**Product brief: vertical diffusion furnace for 200 mm wafers**

**Who and why**
- Chip makers with 200 mm lines need to oxidise and anneal silicon wafers in upright batches, with no hand touching a wafer.
- 60 a year. Premium product: purity and uptime count for more than purchase price.

**Work**
- At least 100 product wafers a run, with filler and monitor wafers at both ends.
- Wafers to SEMI M1; 25-slot cassettes to SEMI E1, 6.35 mm pitch.
- At least 6 cassettes stored inside.
- An operator sets cassettes down, wafers upright, 850 to 1,100 mm above the floor.
- A full load moves from cassettes into the furnace in 15 minutes.
- 700 to 1,000 °C, within ±1 °C over the product wafers.
- Room pressure; nitrogen, oxygen, or up to 8 l/min of steam.
- Filtered air at 0.3 m/s over waiting and cooling wafers.
- No metal contamination from hot surfaces.

**Site**
- Whole tool, shut: floor area 2.5 x 3.0 m, height 3.6 m, dry mass 2,100 kg.
- Comes in through a doorway 1.2 m wide and 2.4 m high.
- Power: 3 x 400 V with neutral, 80 A.
- Nitrogen (two lines), oxygen and hydrogen at 4 bar, on 1/4 inch face seals.
- Water at 3 bar, 25.4 mm pipes; air at 5 bar, 6.35 mm tube.
- Process exhaust KF40; extraction ducts 101.6, 88.9 and 50.8 mm.

**Safety and service**
- Hydrogen stops on a leak, lost extraction or an open door.
- Nobody can reach moving machinery while it runs.
- Surfaces within reach stay below 60 °C.
- The process vessel comes out for cleaning with the heater left in place.

## Design

**1. What the batch fixes**

One hundred product wafers need fillers at both ends, where heat is lost. I take 130 slots: 15 spare at each end. At 6.35 mm the stack is 129 × 6.35 = 819 mm long, and the boat 890 mm. Another 25 slots would add 159 mm to the boat and as much to its stroke, so about 320 mm to the tool.

Boat and pedestal are 1,190 mm tall. A stroke of 1,320 mm brings the boat's top 85 mm below the shutter, which then swings across the mouth.

**2. Four stations in one line**

Boat, robot and cassette rack stand on one line, 430 mm apart, with the port beyond. The robot then needs only a lift, a half turn and a 300 mm reach.

Six cassettes in one column would start at 555 mm, the lowest shelf that the robot's blades can serve. At 235 mm each they would end at 1,965 mm, above the filter deck at 1,745 mm. I use two columns of four and slide the rack 280 mm sideways to bring either column before the robot.

A tilting stage takes the cassette with its wafers upright and turns it level.

**3. Five wafers at a time**

At the drives' set speeds, a trip takes at most 2 s of turning, 4 s of reaching and 7 s of lifting. One blade would need 130 × 13 s = 28 minutes. Five blades at slot pitch need 26 trips, 5.6 minutes before ramps and settling.

The gap between wafers is 5.6 mm, so a 2 mm blade leaves 3.6 mm for entry and lift. The blades are alumina: hard and stiff, with no bare metal under the wafer. A narrow vacuum groove in each limits the leak when its slot is empty. The price is that wafers always move in groups of five neighbouring slots.

**4. Heat: five zones of thick wire**

Five zones of 215 mm cover 1,075 mm. The middle 100 slots lie at heights of 2,030 to 2,659 mm when loaded; the middle three zones span 2,045 to 2,690 mm. The end zones make up the losses.

Each coil is ten turns of 8 mm FeCrAl wire, about 0.33 ohm: 48² / 0.33 = 7 kW at 146 A. Fed at 230 V, a coil of this power would need 7.6 ohm, which at the same length means wire under 2 mm thick. I prefer the thick wire for life, and accept a 215 kg transformer and 50 mm² cables. Slots in the alumina combs let each coil grow 7 mm in radius.

I rate the furnace for 600 to 1,150 °C, to leave headroom over the brief.

**5. What may touch hot gas**

The tube is quartz, 270 mm bore with a 5 mm wall. Standing upright, its wall carries little more than its own weight: 2,200 × 9.81 × 1.22 = 0.03 MPa, and that at the cool end. Its nearly flat top lies in the hot zone and bends under its own weight: as a disc resting on its rim, 1.19 × 108 Pa × (135 / 5)² = 0.09 MPa. Its sag at 1,150 °C must be worked out before release; it may need a dome. The boat's slim slotted rods would creep in quartz at the top of the range, so they are silicon carbide. Boat and tube stand 20 mm apart along the straight wall and about 13 mm at its rounded top, but only 8 mm where the profile thermocouple's sheath runs between them.

Steam could be boiled from water, but that brings in whatever the water holds. Hydrogen burnt in oxygen makes clean steam that two flow controllers meter. It reaches the tube through quartz with ground ball joints, which allow for misalignment.

**6. Shutting the tube without breaking it**

The water-cooled 316L cap closes on a hollow FKM ring that needs about 570 N. Cap and full boat weigh 300 N. Three springs of 310 N carry both and let the cap tilt onto the flange. On a rigid arm, the quartz would take whatever the drive can push.

The boat lift's ball screw has a 5 mm lead: 1.27 N m × 2π × 0.9 / 0.005 m = 1,436 N. A 10 mm lead would give 718 N, less than the springs' 930 N. The other two lifts and the rack slide take the 10 mm lead for speed. All four use the same design of carriage and housings, and each motor has a brake.

**7. Air across the wafers**

The wafers lie flat, so air from above would wash only the top one. Two blowers push air through a filter in the right wall, and an angled grille aims it at the boat. For 0.28 m³/s over 0.80 m² the speed is 0.35 m/s. A ceiling filter serves the rack. Air leaves through slots in the floor.

**8. Gas and power in a cabinet of their own**

Transformer, gas controls and switchgear would crowd the lifts and warm the clean space. They go into a separate cabinet, where a steel wall parts the gas controls from transformer and switchgear. The thyristor units stand on the gas side, in a fan-cooled box. Cables cross on a bridge from roof to roof.

Hydrogen has two valves in series. They open only with stop buttons, doors, water, temperature limiter, three extraction switches, four hydrogen detectors, shut cap, tube suction, gas ratio, and a hot igniter or proven flame all in order. The purge valve is normally open, so nitrogen flows when air or power fails.

A hood 400 mm deep encloses the port's swing, with a light curtain near its mouth.

**Making 60 a year**

Nothing here repays a large mould, so most shapes come from stock:
- **Frames:** sawn S235 tube, welded and painted. Rails tapped for M8 have 8 mm walls, which give the thread one diameter of grip.
- **Skins and liners:** laser-cut and bent sheet, mostly 1.5 mm; outside mainly powder-coated steel, inside polished 304.
- **Lift parts, arms and rack:** milled, routed or turned 6061, anodised. Each drive housing has its seats for bearing and motor bored in one set-up.
- **Quartz:** worked on the glass lathe, flame-bent, or cut from plate and rod; then annealed, and ground only at seats.
- **Ceramics:** combs, blades and boat plates are pressed and fired; boat rods are slotted before firing.
- **Insulation:** sawn from vacuum-formed sleeves, rounds and board.
- **Process gas lines:** bent electropolished 316L, TIG-welded into sockets, with face seals where they part.
- **Bought:** motors, ball screws, rails, bearings, filters, valves, transformer and controls.

**Putting it together**

1. Weld and paint the frames; level and anchor the lower one.
2. Fit floor and ceiling, then the ball screw axes, the clean air unit and the liners.
3. Fit arms, robot, rack, loader and port stage.
4. Fit deck and scavenger, the extracted shell round the tube's mouth. Build the heater aside, lower it on, and bolt on the upper frame.
5. Raise the tube from below and bolt its cooled ring; fit shutter, cap, pedestal and boat.
6. Fit ceiling filter, radiator, drives, roof, water manifold, and the front panels with the port hood. Build the cabinet, join it by the bridge, hang the doors, and wire.
7. Fit side panels, exhaust, burner and gas lines; leak-test, oxidise the coils and teach the robot.

**Check against the brief**

| Target | Verdict |
|---|---|
| 100 product wafers and fillers | Met: 130 slots |
| 6 cassettes | Met: 8 |
| SEMI wafers and cassettes | Met: 6.35 mm pitch throughout |
| Set-down at 850 to 1,100 mm | Met: 992 mm, stage tilted out |
| Load in 15 minutes | To be tested: 5.6 minutes of robot trips and 16 s for shutter and boat lift, without ramps. How slowly the boat must enter to spare hot wafers from slip is to be worked out; about 9 minutes are left |
| 700 to 1,000 °C, ±1 °C | Rated 600 to 1,150 °C; both to be tested |
| Gases; 8 l/min of steam | To be tested |
| Air at 0.3 m/s | Missed in the rack: the shelves shade the lower cassettes from the ceiling filter. Before release it needs filtered air of its own, sent level between the shelves and measured at each; where the filter fits, and whether the tool grows, is still open. At the boat, to be tested: 0.35 m/s on average at the side filter |
| No metal contamination | To be tested. The shutter's bare, uncooled 316L faces the hot tube; it needs a quartz face unless it proves clean |
| 2.5 × 3.0 × 3.6 m | Met: about 2.24 × 2.70 × 3.24 m, with anchor lugs, hoses and bridge |
| 2,100 kg | Estimated at 1,800 kg; to be weighed |
| Doorway | Met: lower frame 1.0 m wide and 2.1 m high off its feet; the empty cabinet frame goes in lying down |
| 80 A | Met by calculation: 61 A of heating on the fullest phase, which feeds two coils, and up to 7 A for the rest |
| Site connections | Met: sizes as given |
| Hydrogen stops on faults | Provided; each fault to be tested |
| No reach to moving parts | Missed: hood, curtain and door switches guard the port and the doors, but the curtain stands too near the stage's swing, and the fixed band over the lower door is open on its left, and a hand through it can reach the boat lift's arm bracket in the last 80 mm of its rise. Before release, a screwed-on, finger-proof guard must cover this opening, the upper door's cut-out and the steam pipe. The curtain is 385 mm from the shut flap, but the flap swings out to about 30 mm from it. The hood must be deepened until the curtain clears the whole swing by 2,000 mm/s × the measured stopping time, plus 8 × (the curtain's resolution − 14 mm) |
| Surfaces below 60 °C | Missed: the lagged steam pipe runs outside the covers without a guard, at an estimated 80 °C; the heater's shield, within reach through the upper door's cut-out, is still to be measured. The guard over both must itself measure below 60 °C, and still let the heater room and the extracted burner case above it draw their air. The lower door's windows face the hot boat: their outside temperature is to be worked out, and a second pane added if it reaches 60 °C |
| Vessel out, heater in place | Met, narrowly: with boat, pedestal and the cap's quartz cover taken out first, it leaves on the lowered cap, about 7 mm under the door's head |
| Premium cost | Not costed; uptime not yet worked out |

The model does not yet include the rack's own filtered air, the deeper hood or the guard over the door openings and steam pipe. Three more trade-offs remain. The shutter hangs 4.5 mm below the tube's ring, so it shields but does not seal. The exposed steam pipe can also be knocked, so the guard must be stiff enough to keep a blow off the quartz. And the port suits people, not carriers built for a 900 mm hand-over.

design.py (build123d, millimetres) builds the pieces and their assembly, and ends with product, the parts list, where each made piece names the folder of its shop programs. Part 1 of 10:

FILE: design.py
"""Vertical diffusion furnace for 200 mm wafers, with its gas and control cabinet.

The service end faces -y and the cassette port +y. Pieces stand in their order of assembly; the line above
each says what it is made of, where its copies sit, the way by which they come in, and what fastens them.
"""

import collections
import functools
import itertools
from dataclasses import dataclass
from math import acos, ceil, cos, degrees, hypot, pi, radians, sin, sqrt, tan

from build123d import *


# ---- Main sizes ----

HALF = 500  # frame's half width
DEPTH = 1720
BASE_Z, SILL_Z = 50, 200
SPLIT_Z = 2155  # lower and upper frame part here for shipping
SHOULDER_Z, ROOF_Z = 2988, 3073
TUBE, TUBE_WALL, BOLTED_WALL = 50, 4, 8  # the thick wall gives M8 a thread of one diameter
BOLTED_RAILS = ("Base side beam", "Long rail", "Short rail", "Cross rail", "Deck bearer", "Deck stub", "Long top rail", "Short top rail")
INNER = HALF - TUBE
POST_X = HALF - TUBE / 2
REAR_Y, MIDDLE_Y, FRONT_Y = 250, 775, DEPTH - TUBE / 2
SKIN, STOUT = 1.5, 2  # sheet for panels, and for brackets and walls that carry parts
COVER_T = 3
COVER_Y = REAR_Y - TUBE / 2 - COVER_T
WRAP_REAR, WRAP_FRONT, WRAP = COVER_Y - SKIN, DEPTH + SKIN, 27  # the side panels' folded ends
SEAM = 3  # gap between doors and panels

BAY_FLAT, BAY_HALF = 165, 340  # half widths of the service end's flat and of its whole bay
BAY_Y = BAY_HALF - BAY_FLAT  # the facets stand at 45 degrees
BAND_Z, CROWN_Z = 1515, 2900
LOWER_FOLD_X, UPPER_FOLD_X = 126, 22

AXIS_Y = 345  # axis of heater, tube and boat
FLOOR_Z, CEILING_Z = 125, 1555
DECK_Z, DECK_T = 1757, 12
MOUTH_Z = 1585  # the tube's sealing face
BOAT_STROKE = 1320
BOAT_TRAVEL = BOAT_STROKE + 5  # to the buffer: the cap's springs take up what the frame is out by
CAP_Z = MOUTH_Z - BOAT_STROKE

WAFER_D, WAFER_T = 200, 0.725  # SEMI M1
SLOT_PITCH, FIRST_SLOT, CASSETTE_H, CASSETTE_SLOTS = 6.35, 25.4, 203, 25  # SEMI E1, 200 mm cassette
BOAT_SLOTS = 130

BLADE_REST, REACH = 130, 300  # wafer's centre from the robot's axis, and its way to boat or rack
OVERTRAVEL = 5  # between a taught place and the buffer
REACH_TRAVEL = REACH + OVERTRAVEL
ROBOT_Y = AXIS_Y + BLADE_REST + REACH
RACK_Y = ROBOT_Y + BLADE_REST + REACH
LIFT_STROKE = 860
BAY_PITCH, SHELF_Z, SHELF_PITCH, SHELVES = 280, 555, 235, 4
RACK_TRAVEL = BAY_PITCH + 2 * OVERTRAVEL
LOADER_REACH = 260
PORT_Z = 900

CABINET = Pos(750, 1800, 0)
CAB_W, CAB_D, CAB_H, CAB_SPLIT = 900, 750, 2590, 1300

# ---- Materials and finishes ----

S235, DC01, SS304, SS316 = "mild steel S235", "steel DC01", "stainless steel 304", "stainless steel 316L"
AL, QUARTZ, ALUMINA, FIBRE, POM = "aluminium 6061-T6", "quartz glass", "ceramic Al2O3", "ceramic fibre board", "acetal (POM)"
SIC, DARK_CERAMIC = "ceramic SiC", "#3b3f42 ceramic"
PAINT, DARK_PAINT = "#d6d9d0 paint", "#39423f paint"
MIRROR, STEEL, ANODISED, BRASS, CLEAR = "polished stainless steel", "stainless steel", "aluminium", "brass", "clear"
BLACK, GREY, WHITE, CREAM, RED, SMOKED = "black plastic", "grey plastic", "white plastic", "#e6dcb8 plastic", "#d8281e plastic", "#17120e plastic"

X, Y, Z = Vector(1, 0, 0), Vector(0, 1, 0), Vector(0, 0, 1)
CUT = Mode.SUBTRACT
HERE = Location()
SIDES = (-1, 1)

# ---- Patterns ----


def span(width, middle=0):
    return middle - width / 2, middle + width / 2


def row(first, pitch, count):
    return [first + k * pitch for k in range(count)]


def spread(first, last, count):
    return row(first, (last - first) / (count - 1), count)


def listed(value):
    return list(value) if isinstance(value, (list, tuple)) else [value]


def grid(xs, ys, zs):
    return list(itertools.product(listed(xs), listed(ys), listed(zs)))


def polar(radius, angle, z=0):
    return radius * cos(radians(angle)), radius * sin(radians(angle)), z


def bolt_circle(diameter, count, z, start=0):
    return [polar(diameter / 2, angle, z) for angle in row(start, 360 / count, count)]


def spots(xs, ys, zs, on=HERE, turn=HERE):
    return [on * Pos(point) * turn for point in grid(xs, ys, zs)]


def facing(origin, z, x=None):
    return Location(Plane(origin, x_dir=x, z_dir=z))


# ---- Features, for use inside BuildPart ----

SKETCH_PLANES = {"x": (Plane.YZ, X), "y": (Plane.XZ, Y), "z": (Plane.XY, Z)}


def outline(corners):
    """A sketch through corners (u, v), or (u, v, radius) where one is rounded."""
    with BuildSketch() as sketch:
        Polygon(*[corner[:2] for corner in corners], align=None)
        for u, v, *radius in corners:
            if any(radius):
                fillet(sketch.vertices().sort_by_distance((u, v, 0))[0], radius[0])
    return sketch.sketch


def prism(corners, extent, along="z", mode=Mode.ADD):
    plane, way = SKETCH_PLANES[along]
    extrude(Pos(way * extent[0]) * (plane * outline(corners)), extent[1] - extent[0], dir=way, mode=mode)


def block(xs, ys, zs, mode=Mode.ADD, r=0, along="z"):
    """A box between limits; r rounds the edges that run along the named axis."""
    (u0, u1), (v0, v1), extent = {"x": (ys, zs, xs), "y": (xs, zs, ys), "z": (xs, ys, zs)}[along]
    prism([(u0, v0, r), (u1, v0, r), (u1, v1, r), (u0, v1, r)], sorted(extent), along, mode)


def rod(diameter, starts, way, length, mode=Mode.ADD):
    """A round boss or hole from each start along way."""
    with Locations(*[facing(start, way) for start in (starts if isinstance(starts, list) else [starts])]):
        Cylinder(diameter / 2, length, align=(Align.CENTER, Align.CENTER, Align.MIN), mode=mode)


def disc(diameter, z0, z1, mode=Mode.ADD):
    rod(diameter, (0, 0, z0), Z, z1 - z0, mode)


def hexagon(flats, z0, z1, mode=Mode.ADD):
    prism([point[:2] for point in bolt_circle(flats / cos(pi / 6), 6, 0)], (z0, z1), mode=mode)


def turned(*corners, mode=Mode.ADD):
    """A profile of (radius, z) revolved about z."""
    revolve(Plane.XZ * outline(corners), Axis.Z, mode=mode)


def ring(outside, bore, z0, z1, mode=Mode.ADD):
    turned((bore / 2, z0), (outside / 2, z0), (outside / 2, z1), (bore / 2, z1), mode=mode)


def sector(angles, zs, mode, reach=600):
    """What lies between two angles about z."""
    prism([(0, 0), *(polar(reach, angle)[:2] for angle in angles)], zs, mode=mode)


def box_tube(width, height, wall, extent, along):
    for less, r, mode in ((0, 1.5 * wall, Mode.ADD), (2 * wall, wall / 2, CUT)):
        (u0, u1), (v0, v1) = span(width - less), span(height - less)
        prism([(u0, v0, r), (u1, v0, r), (u1, v1, r), (u0, v1, r)], extent, along, mode)


def strip(path, t):
    """Corners of a bent strip that lies to the left of path. Inside radii are t, unless a point gives the path's own radius."""
    points = [Vector(*point[:2]) for point in path]
    lefts = [Z.cross((b - a).normalized()) for a, b in itertools.pairwise(points)]
    near, far = [], []
    for given, point, before, after in zip(path, points, [lefts[0], *lefts], [*lefts, lefts[-1]]):
        turn = round(before.cross(after).Z, 6)
        radius = given[2] if len(given) > 2 else 2 * t if turn > 0 else t
        across = point + (before + after) * (t / (1 + before.dot(after)))
        near.append((point.X, point.Y, radius if turn else 0))
        far.append((across.X, across.Y, (radius - t if turn > 0 else radius + t) if turn else 0))
    return near + far[::-1]


def fold(path, extent, along="z", t=SKIN):
    prism(strip(path, t), extent, along)


def lips(a, b, height, width, insets, t=SKIN, ends=(True, True)):
    """Folds the lower and upper edge of the upright facet from a to b inward."""
    a, b = Vector(a), Vector(b)
    way = (b - a).normalized()
    lower = [(0, 0), (width, 0)] if ends[0] else [(0, 2 * t)]
    upper = [(width, height), (0, height)] if ends[1] else [(0, height - 2 * t)]
    plane = Plane(a + way * insets[0], x_dir=Z.cross(way), z_dir=way)
    extrude(plane * outline(strip(upper + lower, t)), (b - a).length - sum(insets), dir=way)


def faceted(path, height, lip=15, ends=(True, True)):
    """An upright sheet folded along path, with lips on each wide facet."""
    fold(path, (2 * SKIN * ends[0], height - 2 * SKIN * ends[1]))
    for a, b in itertools.pairwise(path):
        if (Vector(b) - Vector(a)).length > 6 * lip:
            lips(a, b, height, lip, (lip + 2, lip + 2), ends=ends)


def pan(width, height, depth, t=SKIN):
    """A panel with its face on y = 0, centred in x, and four edges folded toward +y."""
    left, right = span(width)
    fold([(left, depth), (left, 0), (right, 0), (right, depth)], (3 * t, height - 3 * t), t=t)
    lips((left, 0), (right, 0), height, depth, (3 * t, 3 * t), t)


def vents(a, b, offsets, heights, slot=(4, 32)):
    """Upright slots in the facet from a to b, at offsets from a."""
    way = (Vector(b) - Vector(a)).normalized()
    with Locations(*[facing(Vector(a) + way * offset + Z * z, Z, way) for offset in offsets for z in heights]):
        Box(slot[0], 4 * SKIN, slot[1], mode=CUT)


def pipe(points, diameter, wall, radius):
    with BuildLine() as centre:
        FilletPolyline(*points, radius=radius)
    with BuildSketch(Plane(points[0], z_dir=Vector(points[1]) - Vector(points[0]))) as section:
        Circle(diameter / 2)
        Circle(diameter / 2 - wall, mode=CUT)
    sweep(section.sketch, centre.wire())


# ---- Screws and their holes ----

PITCH = {3: 0.5, 4: 0.7, 5: 0.8, 6: 1, 8: 1.25, 10: 1.5}
TAP_DRILL = {3: 2.5, 4: 3.3, 5: 4.2, 6: 5, 8: 6.8, 10: 8.5}
CLEARANCE = {3: 3.4, 4: 4.5, 5: 5.5, 6: 6.6, 8: 9, 10: 11}
COUNTERBORE = {3: 6.5, 4: 8, 5: 9.5, 6: 11, 8: 15, 10: 18}
CAP_HEAD = {3: (5.5, 2.5), 4: (7, 3), 5: (8.5, 4), 6: (10, 5), 8: (13, 6), 10: (16, 8)}  # ISO 4762: diameter, key
BUTTON_HEAD = {3: (5.7, 2), 4: (7.6, 2.5), 5: (9.5, 3), 6: (10.5, 4)}  # ISO 7380: diameter, key
STANDARDS = {"Cap": "ISO4762", "Button": "ISO7380", "Set": "ISO4026"}


@dataclass
class Screws:
    """Screws whose heads bear at points of a piece and whose shanks point along way. They are tapped into
    the pieces named in into, and pass with clearance through that piece and those named in through."""

    kind: str
    d: int
    length: int
    points: list
    way: Vector
    into: object
    through: object = ()
    sunk: float = 0

    @property
    def name(self):
        return f"{self.kind} screw M{self.d}x{self.length}"


caps, buttons, set_screws = (functools.partial(Screws, kind) for kind in STANDARDS)


@functools.cache
def make_screw(kind, d, length):
    tip = min(0.12 * d, 0.6)
    shank = [(0, -length), (d / 2 - tip, -length), (d / 2, tip - length), (d / 2, 0)]
    with BuildPart() as part:
        if kind == "Cap":
            head, key = CAP_HEAD[d]
            turned(*shank, (head / 2, 0), (head / 2, 0.9 * d), (0.45 * head, d), (0, d))
            hexagon(key, 0.45 * d, d, CUT)
        elif kind == "Button":
            head, key = BUTTON_HEAD[d]
            turned(*shank, (head / 2, 0), (head / 2, 0.08 * d), (0.45 * head, 0.22 * d), (0.22 * head, 0.55 * d), (0, 0.55 * d))
            hexagon(key, 0.22 * d, d, CUT)
        else:
            turned(*shank, (0, 0))
            hexagon(d / 2, -d / 2, 0, CUT)
    return part.part


def screws_in(name, box):
    """Each screw that enters a copy of the named piece, with its seat and the depth at which it enters, in the piece's coordinates."""
    found, limits = {}, list(zip(box.min, box.max))
    for owner in PIECES.values():
        for screws in owner.screws:
            if name not in (owner.name, *listed(screws.into), *listed(screws.through)):
                continue
            heads = [facing(point, -screws.way) for point in screws.points]
            for own, other, head in itertools.product(owner.at, PIECES[name].at, heads):
                seat = other.inverse() * own * head
                shank = list(zip(seat.position, seat.z_axis.direction, limits))
                inside = (depth for depth in row(0.25, 0.5, 2 * screws.length) if all(low < p - v * depth < high for p, v, (low, high) in shank))
                if depth := next(inside, None):
                    found[tuple((round(p, 2), round(v, 2)) for p, v, _ in shank)] = screws, Plane(seat), depth - 0.25
    return list(found.values())


def screw_holes(name, part):
    """Drills, counterbores and taps the piece for all screws that enter it, and drills it for its cable ties."""
    tie_holes(name)
    holes = {}
    for screws, seat, _ in screws_in(name, part.part.bounding_box()):
        d, pitch = screws.d, PITCH[screws.d]
        if screws.kind == "Set":
            cuts = [(d, 0, screws.length + pitch)]
        elif name in listed(screws.into):
            cuts = [(d, 0, screws.length + 2 * pitch), (TAP_DRILL[d], 0, screws.length + 5 * pitch)]
        else:
            cuts = [(CLEARANCE[d], 0, screws.length)] + [(COUNTERBORE[d], screws.sunk, screws.sunk)] * bool(screws.sunk)
        for diameter, above, depth in cuts:
            holes.setdefault((diameter, depth), []).append(Location(seat.offset(above)))
    for (diameter, depth), seats in holes.items():
        with Locations(*seats):
            Cylinder(diameter / 2, depth, align=(Align.CENTER, Align.CENTER, Align.MAX), mode=CUT)


def tapped(d, starts, way, depth):
    """Blind threaded holes, drilled three pitches deeper."""
    rod(d, starts, way, depth, CUT)
    rod(TAP_DRILL[d], starts, way, depth + 3 * PITCH[d], CUT)


def thread(d, pitch, z0, z1, male=True):
    return {"male": male, "d": d, "pitch": pitch, "from": [0, 0, z0], "to": [0, 0, z1]}


# ---- The parts list ----


@dataclass
class Piece:
    name: str
    make: object
    words: dict  # its entry in the product
    at: list  # a place for each copy
    paths: list  # for each copy, straight moves from its place outward, in its own coordinates; none if it comes with the piece before it
    bodies: list  # what each copy moves with
    screws: list
    joins: dict  # kind of join: the pieces that it is so joined to, where they touch
    groups: list  # the sub-assembly that each copy is built into beside the machine

    def is_built_into(self, group):
        return group in self.groups and all(self.groups)


PIECES, BATCHES = {}, []  # a batch: a piece, and those of its copies that go in at one time


def add_copies(name, at, path=(), body="frame", group="", joins=None):
    p, places = PIECES[name], listed(at)
    ways = path if listed(path) and isinstance(listed(path)[0], list) else [listed(path)]
    BATCHES.append((p, range(len(p.at), len(p.at) + len(places))))
    p.at += places
    p.paths += [ways[k % len(ways)] for k in range(len(places))]
    for known, given in ((p.bodies, body), (p.groups, group)):
        known += [each for each in listed(given) for _ in range(len(places) // len(listed(given)))]
    for kind, others in (joins or {}).items():
        p.joins.setdefault(kind, []).extend(listed(others))


def piece(words, at, path=(), body="frame", screws=(), joins=None, group="", **more):
    def enter(make):
        name = make.__name__.removeprefix("make_").replace("_", " ").capitalize()
        entry = {**words, **more} if "bought" in words else {"folder": make.__name__.removeprefix("make_"), **words, **more}
        PIECES[name] = Piece(name, functools.cache(make), entry, [], [], [], listed(screws), {}, [])
        add_copies(name, at, path, body, group, joins)
        return PIECES[name].make

    return enter


def made(material, finish, *place, **more):
    return piece({"material": material, "finish": finish}, *place, **more)


def bought(what, finish, grams, *place, **more):
    return piece({"bought": what, "finish": finish, "grams": grams}, *place, **more)


def standard(what, *place, **more):
    return piece({"bought": what}, *place, **more)


def places(name):
    if name in PIECES:
        return PIECES[name].at
    return [screw.seat for screw in all_screws() if screw.of.name == name]


@dataclass
class Screw:
    copy: str
    of: Screws
    seat: Location
    body: str
    after: str  # the last piece that must be there before it goes in
    group: str


@functools.cache
def all_screws():
    found, counts = [], collections.Counter()
    for owner in PIECES.values():
        for screws, (at, body, group) in itertools.product(owner.screws, zip(owner.at, owner.bodies, owner.groups)):
            names = [owner.name, *listed(screws.into), *listed(screws.through)]
            aside = all(any(PIECES[name].is_built_into(group) for name in listed(others)) for others in (screws.into, screws.through) if others)
            for point in screws.points:
                counts[screws.name] += 1
                copy, seat = f"{screws.name}-{counts[screws.name]}", at * facing(point, -screws.way)
                found.append(Screw(copy, screws, seat, body, max(names, key=list(PIECES).index), group if aside else ""))
    return found


# ---- Harnesses: their ends, ties and cables ----

PLUG_LENGTHS = {
    "M8": 30, "M12": 40, "M17": 52, "D-sub": 34, "RJ45": 22, "pluggable": 10, "JST": 3, "Micro-Fit": 8, "ferrule": 5, "ring": 11, "spade": 12, "screw": 2,
    "spring": 2,
}
CORE_COLOURS = ("white", "brown", "green", "yellow", "grey", "pink", "blue", "red", "black", "violet")  # DIN 47100
POLE_COLOURS = {"L1": "brown", "L2": "black", "L3": "grey", "N": "blue", "PE": "green-yellow"}
TIE_HOLE, TIE_SPAN, GLAND_GRIP = 6, 14, 12
LEAD, SWEEP = 30, 80  # a cable leaves its hold straight, and begins to bend before a corner
CLOSING_STEP = "Flush pull-1"  # the last piece before the covers go on
HARNESSES = []


@dataclass(eq=False)
class Station:
    """An end or a hold. The cable runs along way; at a tie, at lies on the piece and up points off it."""

    words: dict
    at: Vector
    way: Vector
    up: Vector = None
    nets: list = None  # of an end, by pin
    drilled: float = 0  # depth of a tie's two holes

    def pin(self, net):
        """Takes the next free pin of that net, or a new one."""
        if net not in self.nets:
            self.nets.append(net)
        number = self.nets.index(net)
        self.nets[number] = None
        return str(number + 1)


def numbers(vector):
    return [round(value, 3) + 0 for value in vector]


def seen_from(place, point, *ways):
    plane = Plane(place)
    return plane.from_local_coords(point), *(plane.from_local_coords(way) - plane.origin for way in ways)


def end(copy, by, at, out, across=None, nets=(), **more):
    """A plug, lead or row of terminals, in the coordinates of the copy that it is on."""
    name, number = copy.rsplit("-", 1)
    at, out, pins = seen_from(PIECES[name].at[int(number) - 1], at, out, across or out)
    words = {"on": copy, "by": by, "at": numbers(at), "out": numbers(out), **({"row": numbers(pins)} if across else {}), **more}
    return Station(words, at + out * PLUG_LENGTHS.get(by.split()[0], 0), out, nets=list(nets))


def site_end(at, out, place=HERE):
    """Where a cable or hose goes on to the building."""
    at, out = seen_from(place, at, out)
    return Station({"by": "open", "at": numbers(at), "out": numbers(out)}, at, out, nets=[])


def board_end(copy, reference, at, out, nets, **more):
    station = end(copy, "board", at, out, nets=nets)
    station.words = {"board": copy, "ref": reference, **more}
    return station


def tie(copy, at, up, along, place=HERE, drilled=TUBE_WALL):
    drilled = BOLTED_WALL if copy.startswith(BOLTED_RAILS) else drilled
    at, up, along = seen_from(place, at, up, along)
    return Station({"tie": copy}, at, along, up, drilled=drilled)


def ties(copy, points, up, along, place=HERE):
    return [tie(copy, point, up, along, place) for point in points]


def tie_pad(copy, at, up, along, place=HERE):
    """A glued mount, where a wall must stay shut."""
    station = tie(copy, at, up, along, place, 0)
    station.words = {"by": "glue", "on": copy}
    return station


def in_gland(copy, along):
    name, number = copy.rsplit("-", 1)
    return Station({"by": copy}, (PIECES[name].at[int(number) - 1] * Pos(0, 0, GLAND_GRIP)).position, along)


def breakout(at, along, place=HERE):
    return Station({}, *seen_from(place, at, along))


def tie_holes(name, backing=""):
    """Drills the piece for the cable ties on all its copies; or, in line with it, the piece that backs it."""
    for station in (station for harness in HARNESSES for station in harness.stations if station.drilled):
        owner, number = station.words["tie"].rsplit("-", 1)
        if owner == name:
            at, up, along = seen_from(PIECES[backing or name].at[int(number) - 1].inverse(), station.at, station.up, station.way)
            rod(TIE_HOLE, [at + up.cross(along) * side for side in span(TIE_SPAN)], -up, station.drilled * (2 if backing else 1), CUT)


def stretch(start, leaves, corners, finish, arrives):
    """The bends in which a cable lies from one station to the next, each as a few points."""
    lead = 0
    for _ in range(20):  # two even arcs
        lead = min((finish - start - (leaves + arrives) * lead).length / 4 + lead / 2, SWEEP)
    first, last = [start + leaves * lead], [finish - arrives * lead]
    if corners:
        first = [start + leaves * LEAD] * (leaves.get_angle(corners[0] - start) > 15)
        last = [finish - arrives * LEAD] * (arrives.get_angle(finish - corners[-1]) > 15)
    path, bends = [start, *first, *corners, *last, finish], []
    for before, corner, after in zip(path, path[1:], path[2:]):
        a, b = ((other - corner) * min(SWEEP / (other - corner).length, 1 if other in (start, finish) else 0.5) for other in (before, after))
        bends.append([corner + a * (1 - t) ** 2 + b * t**2 for t in spread(0, 1, 9)])
    return bends


Cable = collections.namedtuple("Cable", "kind d")


class Harness:
    def __init__(self, name, after=CLOSING_STEP):
        self.words, self.runs, self.lines = {"name": name, "after": after}, [], []
        HARNESSES.append(self)

    @property
    def stations(self):
        return list(dict.fromkeys(stop for stops, _ in self.runs for stop in stops if isinstance(stop, Station)))

    def run(self, *stops, place=HERE, **words):
        """Stations in turn, all passed along their way. Between two may stand the corners that the fitter leads it round."""
        self.runs.append(([seen_from(place, stop)[0] if isinstance(stop, tuple) else stop for stop in stops], words))
        return stops[-1]

    def cable(self, cable, start, finish, nets="", amps=0):
        self.lines.append(("cables", cable, start, finish, [(net, start.pin(net), finish.pin(net)) for net in nets.split()], amps))

    def wires(self, wire, start, finish, nets, amps=0):
        self.lines += [("wires", wire, start, finish, [(net, start.pin(net), finish.pin(net))], amps) for net in nets.split()]

    def route(self, start, finish, before=None):
        if start is finish:
            return [start]
        links = [link for stops, _ in self.runs for link in itertools.pairwise(stop for stop in stops if isinstance(stop, Station))]
        onward = (self.route(other, finish, start) for link in links if start in link for other in link if other not in (start, before))
        return next(([start, *rest] for rest in onward if rest), None)

    def centres(self):
        """Where the bundle's middle lies at each station."""
        sizes = collections.defaultdict(list)
        for _, cable, start, finish, *_ in self.lines:
            for station in self.route(start, finish):
                sizes[station].append(cable.d)
        across = {station: sum(ds) if len(ds) < 3 else max(1.2 * hypot(*ds), sum(sorted(ds)[-2:])) for station, ds in sizes.items()}
        for stops, words in self.runs:
            if "conduit" in words.get("cover", ""):
                outside = 1.3 * int(words["cover"].split()[-1]) + 1
                across |= {stop: max(across[stop], outside) for stop in stops if isinstance(stop, Station)}
            if "spiral" in words.get("cover", ""):
                across |= {stop: across[stop] + 2 for stop in stops if isinstance(stop, Station)}
        return {station: station.at + (station.up or Vector()) * (d / 2 + 0.5) for station, d in across.items()}

    def stretches(self, stops):
        centres, marks = self.centres(), [k for k, stop in enumerate(stops) if isinstance(stop, Station)]
        for first, last in itertools.pairwise(marks):
            start, *corners, finish = stops[first : last + 1]
            bends = stretch(centres[start], start.way, corners, centres[finish], finish.way * (1 if finish.nets is None else -1))
            yield corners, bends, [centres[start], *itertools.chain(*bends), centres[finish]], finish

    def entry(self):
        centres, names, entry = self.centres(), {}, {**self.words, "ends": {}, "holds": {}, "runs": [], "wires": [], "cables": []}
        for station in self.stations:
            kind = "holds" if station.nets is None else "ends"
            names[station] = f"{kind[0]}{len(entry[kind]) + 1}"
            held = {"at": numbers(centres[station]), "along": numbers(station.way)} if kind == "holds" else {}
            entry[kind][names[station]] = station.words | held
        for stops, words in self.runs:
            via = [names[stops[0]]]
            for corners, bends, line, finish in self.stretches(stops):
                length = ceil(sum((b - a).length for a, b in itertools.pairwise(line)) + 0.5)
                points = [point for bend in bends for point in bend[2::4] if corners]
                via += [0, *map(numbers, corners)] if words.get("dressed") else [length, *map(numbers, points)]
                via.append(names[finish])
            entry["runs"].append({"via": via, **words})
        for kind, cable, start, finish, cores, amps in self.lines:
            plain = itertools.cycle(CORE_COLOURS if kind == "cables" else ["black" if cable.d > 2 else "blue"])
            cores = [[net, *pins, POLE_COLOURS.get(net.split("_")[0]) or next(plain), amps * (net != "PE")] for net, *pins in cores]
            if kind == "cables":
                entry[kind].append({**cable._asdict(), "from": names[start], "to": names[finish], **({"cores": cores} if cores else {})})
            else:
                entry[kind] += [[net, f"{names[start]}.{a}", f"{names[finish]}.{b}", f"{cable.kind} {hue}", load] for net, a, b, hue, load in cores]
        return entry


# ---- Base and lower frame: MIG-welded tube, painted after welding; members behind the skin ----

BASE_H, BASE_WALL, BASE_REAR_Y = SILL_Z - BASE_Z, BOLTED_WALL, -7
FOOT_YS, FOOT_THREAD, FOOT_PAD = (300, 1620), 16, 15
SLING_HOLE, SLING_Y, SLING_Z = 40, 995, 120
FLOOR_T, FLOOR_BEAM_YS = 2, (300, 950, 1600)
SHORT_BAY, LONG_BAY = MIDDLE_Y - REAR_Y - TUBE, FRONT_Y - MIDDLE_Y - TUBE
SHORT_BAY_Y, LONG_BAY_Y = (REAR_Y + MIDDLE_Y) / 2, (MIDDLE_Y + FRONT_Y) / 2
LOW_RAIL_Z, HIGH_RAIL_Z, PORT_RAIL_Z = 290, 1390, 795
CEILING_RAIL_Z, DECK_RAIL_Z, TOP_RAIL_Z = CEILING_Z + SKIN + TUBE / 2, DECK_Z - DECK_T - TUBE / 2, SPLIT_Z - TUBE / 2
BEARER_Y, STUB = MIDDLE_Y - TUBE, INNER - BAY_HALF
WALL_Y = MIDDLE_Y - TUBE / 2  # front wall of the heater room
COLUMN_BOLTS = 150
CHASE_YS, CHASE_D = (345, 690), 25  # cables go down inside the side walls
WATER_WAYS, WATER_WAY_D = [(x, REAR_Y + TUBE / 2 + 5) for x in (368, 412)], 25  # two water hoses rise in the right corner
METER_PORTS, BEAM_WAY_Z = [(395, 90), (432, 130)], 183  # they leave the manifold under the sill and pass the end beam
FILTER_Y, FILTER_SIZE = 1335, 600
POST_XS = span(2 * POST_X)
POSTS = ["Rear post", "Middle post", "Front post"]


@made(S235, PAINT, spots(POST_XS, 0, BASE_Z + BASE_H / 2), Z * 200)
def make_base_side_beam():
    with BuildPart() as part:
        box_tube(TUBE, BASE_H, BASE_WALL, (BASE_REAR_Y + BASE_WALL, DEPTH - BASE_WALL), "y")
        rod(SLING_HOLE, (-TUBE / 2, SLING_Y, SLING_Z - BASE_Z - BASE_H / 2), X, TUBE, CUT)
        rod(FOOT_THREAD + 2, grid(0, FOOT_YS, -BASE_H / 2), Z, BASE_WALL, CUT)
        screw_holes("Base side beam", part)
    return part.part


@made(S235, PAINT, spots(POST_XS, (BASE_REAR_Y, DEPTH - BASE_WALL), BASE_Z + BASE_H / 2), [[Y * -20], [Y * 20]], joins={"weld": "Base side beam"})
def make_beam_cap():
    with BuildPart() as part:
        block(span(TUBE - 2), (0, BASE_WALL), span(BASE_H - 2), r=11, along="y")
        screw_holes("Beam cap", part)
    return part.part


@made(S235, PAINT, spots(0, (REAR_Y - TUBE, FRONT_Y), BASE_Z + BASE_H / 2), Z * 200, joins={"weld": "Base side beam"})
def make_base_end_beam():
    with BuildPart() as part:
        box_tube(TUBE, BASE_H, BASE_WALL, span(2 * INNER), "x")
        rod(16, [(x, -TUBE / 2, BEAM_WAY_Z - BASE_Z - BASE_H / 2) for x, _ in METER_PORTS], Y, TUBE, CUT)
        screw_holes("Base end beam", part)
    return part.part


@made(S235, PAINT, spots(0, FLOOR_BEAM_YS, FLOOR_Z - FLOOR_T - TUBE / 2), Z * 200, joins={"weld": "Base side beam"})
def make_floor_beam():
    with BuildPart() as part:
        box_tube(TUBE, TUBE, TUBE_WALL, span(2 * INNER), "x")
        screw_holes("Floor beam", part)
    return part.part


@made(S235, PAINT, spots(POST_XS, FOOT_YS, BASE_Z), Z * -30, joins={"weld": "Base side beam"})
def make_foot_pad():
    with BuildPart() as part:
        block(span(40), span(80), (-FOOT_PAD, 0))
        disc(FOOT_THREAD, -FOOT_PAD, 0, CUT)
    return part.part


@made(S235, PAINT, spots(POST_XS, REAR_Y, SILL_Z), Z * 50, joins={"weld": "Base side beam"})
def make_rear_post():
    with BuildPart() as part:
        box_tube(TUBE, TUBE, TUBE_WALL, (0, SPLIT_Z - SILL_Z), "z")
        screw_holes("Rear post", part)
    return part.part


@made(S235, PAINT, spots(POST_XS, MIDDLE_Y, SILL_Z), Z * 2000, joins={"weld": "Base side beam"})
def make_middle_post():
    with BuildPart() as part:
        box_tube(TUBE, TUBE, TUBE_WALL, (0, SPLIT_Z - SILL_Z), "z")
        screw_holes("Middle post", part)
    return part.part


@made(S235, PAINT, spots(POST_XS, FRONT_Y, SILL_Z), Y * 100, joins={"weld": "Base side beam"})
def make_front_post():
    with BuildPart() as part:
        box_tube(TUBE, TUBE, TUBE_WALL, (0, SPLIT_Z - SILL_Z), "z")
        screw_holes("Front post", part)
    return part.part


@made(S235, PAINT, spots(POST_XS, LONG_BAY_Y, (LOW_RAIL_Z, HIGH_RAIL_Z, DECK_RAIL_Z)), Z * 2000, joins={"weld": POSTS})
def make_long_rail():
    with BuildPart() as part:
        box_tube(TUBE, TUBE, BOLTED_WALL, span(LONG_BAY), "y")
        screw_holes("Long rail", part)
    return part.part


@made(S235, PAINT, spots(POST_XS, SHORT_BAY_Y, (CEILING_RAIL_Z, DECK_RAIL_Z)), Z * 700, joins={"weld": POSTS})
def make_short_rail():
    with BuildPart() as part:
        box_tube(TUBE, TUBE, BOLTED_WALL, span(SHORT_BAY), "y")
        rod(CHASE_D, [(0, y - SHORT_BAY_Y, TUBE / 2) for y in CHASE_YS], -Z, TUBE, CUT)
        screw_holes("Short rail", part)
    return part.part


@made(
    S235, PAINT, spots(0, span(COLUMN_BOLTS, RACK_Y), LOW_RAIL_Z) + spots(0, span(FILTER_SIZE + 20, FILTER_Y - 10), DECK_RAIL_Z), Z * 2000,
    joins={"weld": "Long rail"},
)
def make_cross_rail():
    with BuildPart() as part:
        box_tube(TUBE, TUBE, BOLTED_WALL, span(2 * INNER), "x")
        screw_holes("Cross rail", part)
    return part.part


@made(S235, PAINT, spots(0, BEARER_Y, (CEILING_RAIL_Z, DECK_RAIL_Z)), Z * 700, joins={"weld": "Short rail"})
def make_deck_bearer():
    with BuildPart() as part:
        box_tube(TUBE, TUBE, BOLTED_WALL, span(2 * INNER), "x")
        screw_holes("Deck bearer", part)
    return part.part


@made(S235, PAINT, spots(span(2 * INNER - STUB), REAR_Y, (CEILING_RAIL_Z, DECK_RAIL_Z)), Z * 700, joins={"weld": "Rear post"})
def make_deck_stub():
    with BuildPart() as part:
        box_tube(TUBE, TUBE, BOLTED_WALL, span(STUB), "x")
        screw_holes("Deck stub", part)
    return part.part


add_copies("Deck bearer", Pos(0, FRONT_Y, PORT_RAIL_Z), Y * 100, joins={"weld": "Front post"})  # carries the port's stage


@made(S235, PAINT, spots(POST_XS, LONG_BAY_Y, TOP_RAIL_Z), Z * 100, joins={"weld": POSTS})
def make_long_top_rail():
    with BuildPart() as part:
        box_tube(TUBE, TUBE, BOLTED_WALL, span(LONG_BAY), "y")
        screw_holes("Long top rail", part)
    return part.part


@made(S235, PAINT, spots(POST_XS, SHORT_BAY_Y, TOP_RAIL_Z), Z * 100, joins={"weld": POSTS})
def make_short_top_rail():
    with BuildPart() as part:
        box_tube(TUBE, TUBE, BOLTED_WALL, span(SHORT_BAY), "y")
        screw_holes("Short top rail", part)
    return part.part


@made(S235, PAINT, spots(0, (MIDDLE_Y, FRONT_Y), TOP_RAIL_Z), Z * 100, joins={"weld": POSTS})
def make_top_tie():
    with BuildPart() as part:
        box_tube(TUBE, TUBE, TUBE_WALL, span(2 * INNER), "x")
        screw_holes("Top tie", part)
    return part.part


WALL_WAY_XS, WALL_WAY_Z, PROBE_WAY, RADIATOR_WAY, FAN_WAY = (-425, -370, 425), 2065, (425, 2250), (412, 1880), (-90, 3006)
LOWER_WALL_WAYS, GROMMET_HOLE = [(x, WALL_WAY_Z) for x in WALL_WAY_XS], 32


@made(DC01, PAINT, Pos(0, WALL_Y, DECK_Z + 1), Z * 100, joins={"weld": "Top tie"})
def make_lower_heater_wall():
    with BuildPart() as part:
        block(span(2 * INNER - 4), (-SKIN, 0), (0, SPLIT_Z - DECK_Z - 3))
        rod(GROMMET_HOLE, [(x, 0, z - DECK_Z - 1) for x, z in (*LOWER_WALL_WAYS, RADIATOR_WAY)], -Y, SKIN, CUT)
        tie_holes("Lower heater wall")
    return part.part


def post_cover(side, height):
    """The wide face of a rear post, with the jamb that the doors meet; the origin is their inside corner."""
    path = [(0, BAY_Y + 2 - COVER_Y), (0, 0), (side * (HALF - 2 - BAY_HALF), 0)]
    fold(path[::side], (0, height), t=COVER_T)


PIPE_D, HOSE_X, HOSE_Z = 9.5, -360, 1985  # cooling water; where its hose passes the left post
GLAND_D, POST_GLAND_Z, LAMP_CABLE_X, LAMP_CABLE_Z = 25, 282, -425, 2085
POST_GLANDS = [(-432, POST_GLAND_Z), (-370, POST_GLAND_Z), (LAMP_CABLE_X, LAMP_CABLE_Z)]
SILL_GLAND = (400, 60)  # for the building's drain line
EXHAUST_SENSORS = [(398, 1678), (366, 1653), (430, 1653)]  # x and z of the exhaust box's hydrogen sensor, suction switch and tube pressure switch
SPARE_HOLE = 6  # for brackets of options


@made(DC01, PAINT, Pos(-BAY_HALF, COVER_Y, SILL_Z), Y * -300, joins={"weld": ["Rear post", "Base end beam"]})
def make_left_post_cover():
    with BuildPart() as part:
        post_cover(-1, SPLIT_Z - SILL_Z - 1)
        rod(PIPE_D + 4, (HOSE_X + BAY_HALF, 0, HOSE_Z - SILL_Z), Y, COVER_T, CUT)
        rod(GLAND_D, [(x + BAY_HALF, 0, z - SILL_Z) for x, z in POST_GLANDS], Y, COVER_T, CUT)
        rod(SPARE_HOLE, grid(span(60, BAY_HALF - 430), 0, 1860 - SILL_Z), Y, COVER_T, CUT)
        screw_holes("Left post cover", part)
    return part.part


@made(DC01, PAINT, Pos(BAY_HALF, COVER_Y, SILL_Z), Y * -300, joins={"weld": ["Rear post", "Base end beam"]})
def make_right_post_cover():
    with BuildPart() as part:
        post_cover(1, SPLIT_Z - SILL_Z - 1)
        rod(SPARE_HOLE, grid(span(28, 412 - BAY_HALF), 0, 2063 - SILL_Z), Y, COVER_T, CUT)
        rod(20, [(x - BAY_HALF, 0, FLOW_METER_Z + z - SILL_Z) for x in FLOW_METER_XS for z in FLOW_PORT_ZS], Y, COVER_T, CUT)
        rod(GLAND_D, [(x - BAY_HALF, 0, z - SILL_Z) for x, z in EXHAUST_SENSORS], Y, COVER_T, CUT)
        screw_holes("Right post cover", part)
    return part.part


def foot_seats(xs, ys, on=HERE):
    return [seat for x, turn in zip(xs, (180, 0)) for seat in spots(x, ys, 0, on, Rot(0, 0, turn))]


@bought(
    "bolt-down levelling foot M16 x 80, base 50 x 90, with lock nut", STEEL, 420, foot_seats(POST_XS, FOOT_YS), Z * -70,
    threads=[thread(FOOT_THREAD, 2, 18, 90)],
)
def make_levelling_foot():
    """Its lock nut is drawn up against the pad, and its lug takes an M12 floor anchor"""
    with BuildPart() as part:
        block((-25, 65), span(50), (0, 5), r=24)
        rod(13, (45, 0, 0), Z, 5, CUT)
        turned((0, 0), (25, 0), (25, 5), (12, 10), (0, 10))
        hexagon(19, 10, 18)
        disc(FOOT_THREAD, 18, 90)
        hexagon(24, BASE_Z - FOOT_PAD - 8, BASE_Z - FOOT_PAD)
    return part.part


@made(SS304, MIRROR, Pos(0, 0, FLOOR_Z), [Z * 90, Y * 1600], screws=buttons(4, 10, grid(0, FLOOR_BEAM_YS[::2], 0), -Z, "Floor beam"))
def make_floor():
    """The clean air passes once, and leaves for the room's floor return by 0.1 m2 of slots under boat, lift and loader"""
    with BuildPart() as part:
        block(span(2 * INNER - 12), (REAR_Y - 19, FRONT_Y - 31), (-FLOOR_T, 0), r=5)
        with Locations(*grid(row(-320, 14, 35), (400, 535, LOADER_LIFT_Y), 0)):
            Box(8, 120, 2 * FLOOR_T, mode=CUT)
        screw_holes("Floor", part)
    return part.part


def deck_outline(inset):
    """Plan of the heater room about the tube's axis, inset from the doors' outer faces."""
    flat, half, side = BAY_FLAT - round(inset * tan(pi / 8)), BAY_HALF - inset, INNER - 1
    rear, post, front = inset - AXIS_Y, REAR_Y - TUBE / 2 + 1 - AXIS_Y, WALL_Y - 2 - AXIS_Y
    right = [(flat, rear), (half, rear + half - flat), (half, post), (side, post), (side, front)]
    return right + [(-x, y) for x, y in right[::-1]]


BOAT_LIFT_Y, LIFT_NOTCH = 480, 220
RING_D, SHUTTER_X, UNION_NECK = 440, 315, 15
DECK_BOLTS = [(x, y - AXIS_Y) for x in span(2 * INNER - STUB) for y in (REAR_Y, BEARER_Y)] + [(0, BEARER_Y - AXIS_Y)]


@made(
    SS304, MIRROR, Pos(0, AXIS_Y, CEILING_Z), [Z * -60, Y * 1800],
    screws=buttons(4, 10, grid(span(840), REAR_Y - AXIS_Y, 0) + grid(span(500), BEARER_Y - AXIS_Y, 0), Z, ["Deck stub", "Deck bearer"]),
)
def make_ceiling():
    """Its front edge is folded up over both deck bearers, and shuts the wafer space off from the scavenger's room."""
    front = WALL_Y - AXIS_Y
    with BuildPart() as part:
        prism(deck_outline(6), (0, SKIN))
        fold([(front - 10, 0), (front + SKIN, 0), (front + SKIN, DECK_RAIL_Z - 10 - CEILING_Z)], span(2 * INNER - 2), "x")
        disc(RING_D + 4, 0, SKIN, CUT)
        rod(50, (SHUTTER_X, 0, 0), Z, SKIN, CUT)
        block((-INNER, -250), span(LIFT_NOTCH, BOAT_LIFT_Y - AXIS_Y), (0, SKIN), CUT)
        rod(WATER_WAY_D, [(x, y - AXIS_Y, 0) for x, y in WATER_WAYS], Z, SKIN, CUT)
        rod(UNION_NECK, (HOSE_X, 0, 0), Z, SKIN, CUT)
        block((-330, -255), span(24), (0, SKIN), CUT, r=10)  # the cap's water comes up to the ring
        screw_holes("Ceiling", part)
    return part.part


# ---- Four ball screw axes of one build. Their x stands out from the column's face, their z is the travel; inside ----

COLUMN_W, COLUMN_T, COLUMN_FOOT = 200, 20, -42
CARRIAGE_H, CARRIAGE_T, CHEEK_X, CHEEK_GAP, CHEEK_H = 160, 20, 82, 80, 140
RAIL_GAP, RAIL_HOLE_PITCH, BLOCK_H = 140, 180, 30
BLOCK_L, LONG_BLOCK_L, BOAT_BLOCK_ZS = 51, 75, span(86, CARRIAGE_H / 2)
NIPPLE_X, GREASE_PORT, GREASE_LIFT = 24, 18, 400  # raised so far, a lift has all its nipples behind ports in its cover
SCREW_X = 34
SEAT_GRIP = 0.02  # bearing seats N7
SWITCH_D, SWITCH_L, END_ZONE = 8, 30, 35
CAP_SWITCH_SPOT = (0, -39, BOAT_STROKE + CARRIAGE_H)  # the carriage covers this switch only when the cap has shut the tube
BUFFER_H, BUFFER_AT = 10, (50, 39)
HOUSING_Z, HOUSING_H, HOUSING_W = CARRIAGE_H + BUFFER_H, 90, 96
BEARING_Z, BEARING_TOP, COUPLING_Z, COUPLING_L = 14, 28, 40, 35  # in the drive housing
KEY_HOLE, KEY_Y, KEY_ZS = 10, 12, (COUPLING_Z + 7, COUPLING_Z + COUPLING_L - 7)  # in line with the coupling's two clamp screws
CHEEK_BOLTS = span(CHEEK_GAP), span(80, CHEEK_H / 2)
ROBOT_LIFT_Y, LOADER_LIFT_Y = 965, 1450
BOAT_ARM_Z, ROBOT_ARM_Z = 175, 305
COLUMN_X = COLUMN_T - INNER
RACK_BED_Z = LOW_RAIL_Z + TUBE / 2 + COLUMN_T


@dataclass
class ScrewAxis:
    name: str
    carries: str
    foot: Location
    stroke: int
    lead: int
    drawn: int = 0

    @property
    def head(self):
        return self.foot * Pos(0, 0, self.stroke + HOUSING_Z)

    @property
    def carriage(self):
        return self.foot * Pos(0, 0, self.drawn)

    @property
    def screw(self):
        return f"{self.name} screw"


AXES = [
    ScrewAxis("boat lift", "boat", Pos(COLUMN_X, BOAT_LIFT_Y, BOAT_ARM_Z), BOAT_TRAVEL, 5),
    ScrewAxis("robot lift", "robot arm", Pos(COLUMN_X, ROBOT_LIFT_Y, ROBOT_ARM_Z), LIFT_STROKE, 10),
    ScrewAxis("loader lift", "loader arm", Pos(COLUMN_X, LOADER_LIFT_Y, ROBOT_ARM_Z), LIFT_STROKE, 10),
    ScrewAxis("rack slide", "rack", facing((-(RACK_TRAVEL + CARRIAGE_H) / 2, RACK_Y, RACK_BED_Z), X, Z), RACK_TRAVEL, 10, RACK_TRAVEL // 2),
]
BOAT_AXIS, ROBOT_AXIS, LOADER_AXIS, RACK_AXIS = AXES
SHORT_LIFTS = [ROBOT_AXIS, LOADER_AXIS]
CARRIED, TURNING = [axis.carries for axis in AXES], [axis.screw for axis in AXES]
AXIS_NAMES = [axis.name for axis in AXES]
COLUMNS = ["Boat column", "Lift column", "Rack bed"]
ON_SCREW = Pos(SCREW_X, 0, 0)


def end_switch_spots(stroke):
    """The carriage covers one of these over the last END_ZONE of its travel."""
    return grid(0, 39, (END_ZONE, stroke + CARRIAGE_H - END_ZONE))


def column(stroke):
    block((-COLUMN_T, 0), span(COLUMN_W), (COLUMN_FOOT, stroke + HOUSING_Z + HOUSING_H))
    rod(SWITCH_D, end_switch_spots(stroke), -X, COLUMN_T, CUT)


def column_bolts(stroke, into):
    return caps(8, 30, grid(-9, span(COLUMN_BOLTS), (-25, stroke + 225)), -X, into, sunk=9)


@made(AL, ANODISED, BOAT_AXIS.foot, X * 20, screws=column_bolts(BOAT_STROKE, ["Base side beam", "Short rail"]), group=BOAT_AXIS.name)
def make_boat_column():
    with BuildPart() as part:
        column(BOAT_TRAVEL)
        rod(SWITCH_D, CAP_SWITCH_SPOT, -X, COLUMN_T, CUT)
        screw_holes("Boat column", part)
    return part.part


@made(AL, ANODISED, [axis.foot for axis in SHORT_LIFTS], X * 20, screws=column_bolts(LIFT_STROKE, "Long rail"), group=AXIS_NAMES[1:3])
def make_lift_column():
    with BuildPart() as part:
        column(LIFT_STROKE)
        screw_holes("Lift column", part)
    return part.part


@made(AL, ANODISED, RACK_AXIS.foot, X * 20, screws=column_bolts(RACK_TRAVEL, "Cross rail"), group=RACK_AXIS.name)
def make_rack_bed():
    with BuildPart() as part:
        column(RACK_TRAVEL)
        screw_holes("Rack bed", part)
    return part.part


END_SWITCH_SEATS = [axis.foot * facing(spot, -X) for axis in AXES for spot in end_switch_spots(axis.stroke)]


@bought(
    "inductive proximity switch M8 x 1, factor 1, 2 mm on any metal, 24 V, with lock nut and side lead", "nickel", 14, END_SWITCH_SEATS,
    [[Z * 100, Y * 300] if axis is RACK_AXIS else [Z * 60] for axis in AXES for _ in SIDES], threads=[thread(SWITCH_D, 1, 0, COLUMN_T)],
)
def make_end_switch():
    with BuildPart() as part:
        disc(SWITCH_D, -1, SWITCH_L)  # set 1 off the aluminium carriage
        hexagon(13, COLUMN_T, COLUMN_T + 3)
    return part.part


add_copies("End switch", BOAT_AXIS.foot * facing(CAP_SWITCH_SPOT, -X, -Y), Z * 60)


def rail_section(width, height, play=0):
    half, top = width / 2 + play, height + play
    side = [
        (-play, half), (0.4 * height + play, half), (0.5 * height + play, half - 2), (0.65 * height - play, half - 2), (0.75 * height - play, half),
        (top, half),
    ]
    return side + [(x, -y) for x, y in side[::-1]]


def guide_rail(axes, into):
    """Catalogue entry of a pair of size 20 rails on each of the axes; they are screwed at every third hole"""
    length = axes[0].stroke + CARRIAGE_H + 10
    count = (length - 40) // RAIL_HOLE_PITCH + 1
    holes = row((length - (count - 1) * RAIL_HOLE_PITCH) / 2 - 5, RAIL_HOLE_PITCH, count)
    at = [place for axis in axes for place in spots(0, span(RAIL_GAP), 0, axis.foot)]
    return bought(
        f"linear guide rail size 20 x {length}", "steel", round(2.2 * length), at, X * 30, group=[axis.name for axis in axes],
        screws=caps(5, 20, grid(9, 0, holes), -X, into, sunk=9),
    )


@guide_rail([BOAT_AXIS], "Boat column")
def make_boat_rail():
    with BuildPart() as part:
        prism(rail_section(20, 17.5), (-5, BOAT_TRAVEL + CARRIAGE_H + 5))
        screw_holes("Boat rail", part)
    return part.part


@guide_rail(SHORT_LIFTS, "Lift column")
def make_lift_rail():
    with BuildPart() as part:
        prism(rail_section(20, 17.5), (-5, LIFT_STROKE + CARRIAGE_H + 5))
        screw_holes("Lift rail", part)
    return part.part


@guide_rail([RACK_AXIS], "Rack bed")
def make_rack_rail():
    with BuildPart() as part:
        prism(rail_section(20, 17.5), (-5, RACK_TRAVEL + CARRIAGE_H + 5))
        screw_holes("Rack rail", part)
    return part.part


def guide_blocks(what, grams, axes, zs, bolt_pitch):
    """The boat lift takes the sealing force on two blocks a rail, the other axes run on one long block a rail."""
    rails = list(zip(span(RAIL_GAP), (180, 0), SIDES))  # each nipple points away from the screw
    at = [place for axis in axes for y, turn, _ in rails for place in spots(0, y, zs, axis.carriage, Rot(turn, 0, 0))]
    paths = [[Z * 110 * side] for *_, side in rails for _ in listed(zs)]
    return bought(
        f"linear {what.lower()} size 20, with end wipers and side grease nipple", "steel", grams, at, paths, [axis.carries for axis in axes],
        screws=caps(5, 20, grid(BLOCK_H + CARRIAGE_T - 5, span(32), span(bolt_pitch)), -X, what, "Carriage", 5), group=[axis.name for axis in axes],
    )


def nipple_z(steel_length):
    return steel_length / 2 + 5.5


def guide_block(steel_length):
    block((4.5, BLOCK_H), span(44), span(steel_length))
    block((4.5, BLOCK_H - 1), span(42), span(steel_length + 23))
    rod(6, (NIPPLE_X, 20, nipple_z(steel_length)), Y, 7)
    prism(rail_section(20, 17.5, 0.03), span(steel_length + 23), mode=CUT)


@guide_blocks("Guide block", 300, AXES[:1], BOAT_BLOCK_ZS, 36)
def make_guide_block():
    with BuildPart() as part:
        guide_block(BLOCK_L)
        screw_holes("Guide block", part)
    return part.part


@guide_blocks("Long guide block", 430, AXES[1:], CARRIAGE_H / 2, 50)
def make_long_guide_block():
    with BuildPart() as part:
        guide_block(LONG_BLOCK_L)
        screw_holes("Long guide block", part)
    return part.part


NUT_SEAT_Z, NUT_BORE = CARRIAGE_H - 18, 41

@made(AL, ANODISED, [axis.carriage for axis in AXES], X * 90, CARRIED, group=AXIS_NAMES)
def make_carriage():
    with BuildPart() as part:
        block((BLOCK_H, BLOCK_H + CARRIAGE_T), span(190), (0, CARRIAGE_H))
        block((2, 68), span(92), (0, CARRIAGE_H))
        for y in span(CHEEK_GAP):
            block((68, CHEEK_X), span(12, y), (0, CHEEK_H))
        block((0, 68), span(64), (NUT_SEAT_Z, CARRIAGE_H), CUT)
        for z, way in ((0, Z), (CARRIAGE_H, -Z)):
            tapped(5, (*BUFFER_AT, z), way, 10)
        rod(NUT_BORE, (SCREW_X, 0, 0), Z, CARRIAGE_H, CUT)
        screw_holes("Carriage", part)
    return part.part


BUFFER_SEATS = [axis.carriage * facing((*BUFFER_AT, z), way) for axis in AXES for z, way in ((0, -Z), (CARRIAGE_H, Z))]


@bought("urethane stop buffer 12 x 10 with M5 stud", BLACK, 5, BUFFER_SEATS, Z * 20, CARRIED, threads=[thread(5, 0.8, 0, -8)], group=AXIS_NAMES)
def make_buffer():
    with BuildPart() as part:
        disc(12, 0, BUFFER_H)
        disc(5, -8, 0)
    return part.part


def ball_screw(stroke):
    """Shaft with journals for its two bearings, an M17 x 1 thread for the lock nut and an end for the coupling."""
    top = stroke + HOUSING_Z
    disc(14, top, top + 54)
    disc(17, -24, top + 38)
    disc(21, -12, top + BEARING_Z)
    disc(25, -5, top - 5)


def ball_nut():
    disc(62, 0, 10)
    block(span(48), span(62), (0, 10), Mode.INTERSECT)
    disc(40, -60, 0)
    rod(6, (23, 0, 5), X, 9)  # grease nipple
    disc(25.1, -60, 10, CUT)


def screw_shaft(axes):
    stroke, top = axes[0].stroke, axes[0].stroke + HOUSING_Z
    at, bodies = [axis.foot * ON_SCREW for axis in axes], [axis.screw for axis in axes]
    return bought(
        f"ball screw 25 x {axes[0].lead}, ends machined to length", "steel", round(3.4 * (top + 50)), at, Z * 400, bodies, group=[axis.name for axis in axes],
        threads=[thread(17, 1, top + BEARING_TOP, top + 38)],
    )


def screw_nut(axes):
    at, bodies = [axis.carriage * Pos(SCREW_X, 0, NUT_SEAT_Z) for axis in axes], [axis.carries for axis in axes]
    return bought(
        f"ball screw 25 x {axes[0].lead}, ends machined to length", "steel", 480, at, (), bodies, group=[axis.name for axis in axes],
        screws=caps(6, 20, bolt_circle(51, 4, 10, 45), -Z, "Carriage"),
    )


@screw_shaft([BOAT_AXIS])
def make_boat_ball_screw():
    with BuildPart() as part:
        ball_screw(BOAT_TRAVEL)
    return part.part


@screw_nut([BOAT_AXIS])
def make_boat_ball_nut():
    with BuildPart() as part:
        ball_nut()
        screw_holes("Boat ball nut", part)
    return part.part


@screw_shaft(SHORT_LIFTS)
def make_lift_ball_screw():
    with BuildPart() as part:
        ball_screw(LIFT_STROKE)
    return part.part


@screw_nut(SHORT_LIFTS)
def make_lift_ball_nut():
    with BuildPart() as part:
        ball_nut()
        screw_holes("Lift ball nut", part)
    return part.part


@screw_shaft([RACK_AXIS])
def make_rack_ball_screw():
    with BuildPart() as part:
        ball_screw(RACK_TRAVEL)
    return part.part


add_copies("Lift ball nut", RACK_AXIS.carriage * Pos(SCREW_X, 0, NUT_SEAT_Z), body=RACK_AXIS.carries, group=RACK_AXIS.name)


@made(AL, ANODISED, [axis.head for axis in AXES], Z * 100, screws=caps(6, 30, grid(20, span(78), (26, 70)), -X, COLUMNS, sunk=46), group=AXIS_NAMES)
def make_drive_housing():
    with BuildPart() as part:
        block((0, 66), span(HOUSING_W), (0, HOUSING_H))
        for bore, z in ((30, 0), (35, BEARING_Z), (44, BEARING_TOP - 1), (50, HOUSING_H - 4)):
            rod(bore, (SCREW_X, 0, z), Z, HOUSING_H, CUT)
        rod(KEY_HOLE, grid(SCREW_X, KEY_Y, KEY_ZS), X, 40, CUT)
        screw_holes("Drive housing", part)
    return part.part


FIXED_BEARING, FIXED_SEATS = "double-row angular contact ball bearing 3003, 17 x 35 x 14", [axis.head * Pos(SCREW_X, 0, BEARING_Z) for axis in AXES]
BEARING_SEATS = [axis.foot * facing((SCREW_X, 0, -12), -Z) for axis in AXES]
BALL_SCREWS = ["Boat ball screw", "Lift ball screw", "Rack ball screw"]


@bought(FIXED_BEARING, "steel", 38, FIXED_SEATS, Z * 20, group=AXIS_NAMES)
def make_fixed_bearing_outer():
    """Takes the screw's thrust both ways."""
    with BuildPart() as part:
        ring(35, 23.1, 0, BEARING_TOP - BEARING_Z)
        disc(28.05, 2.98, 11.02, CUT)
    return part.part


@bought(FIXED_BEARING, "steel", 18, FIXED_SEATS, (), TURNING, group=AXIS_NAMES)
def make_fixed_bearing_inner():
    with BuildPart() as part:
        ring(22.8, 17, 0, BEARING_TOP - BEARING_Z)
        ring(28, 17, 3, 11)
    return part.part


@standard("BEARING 6003", BEARING_SEATS, Z * 20, group=AXIS_NAMES)
def make_screw_bearing_outer():
    with BuildPart() as part:
        ring(35, 23.1, 0, 10)
    return part.part


@standard("BEARING 6003", BEARING_SEATS, (), TURNING, joins={"press": BALL_SCREWS}, group=AXIS_NAMES)
def make_screw_bearing_inner():
    with BuildPart() as part:
        ring(22.8, 17, 0, 10)
    return part.part
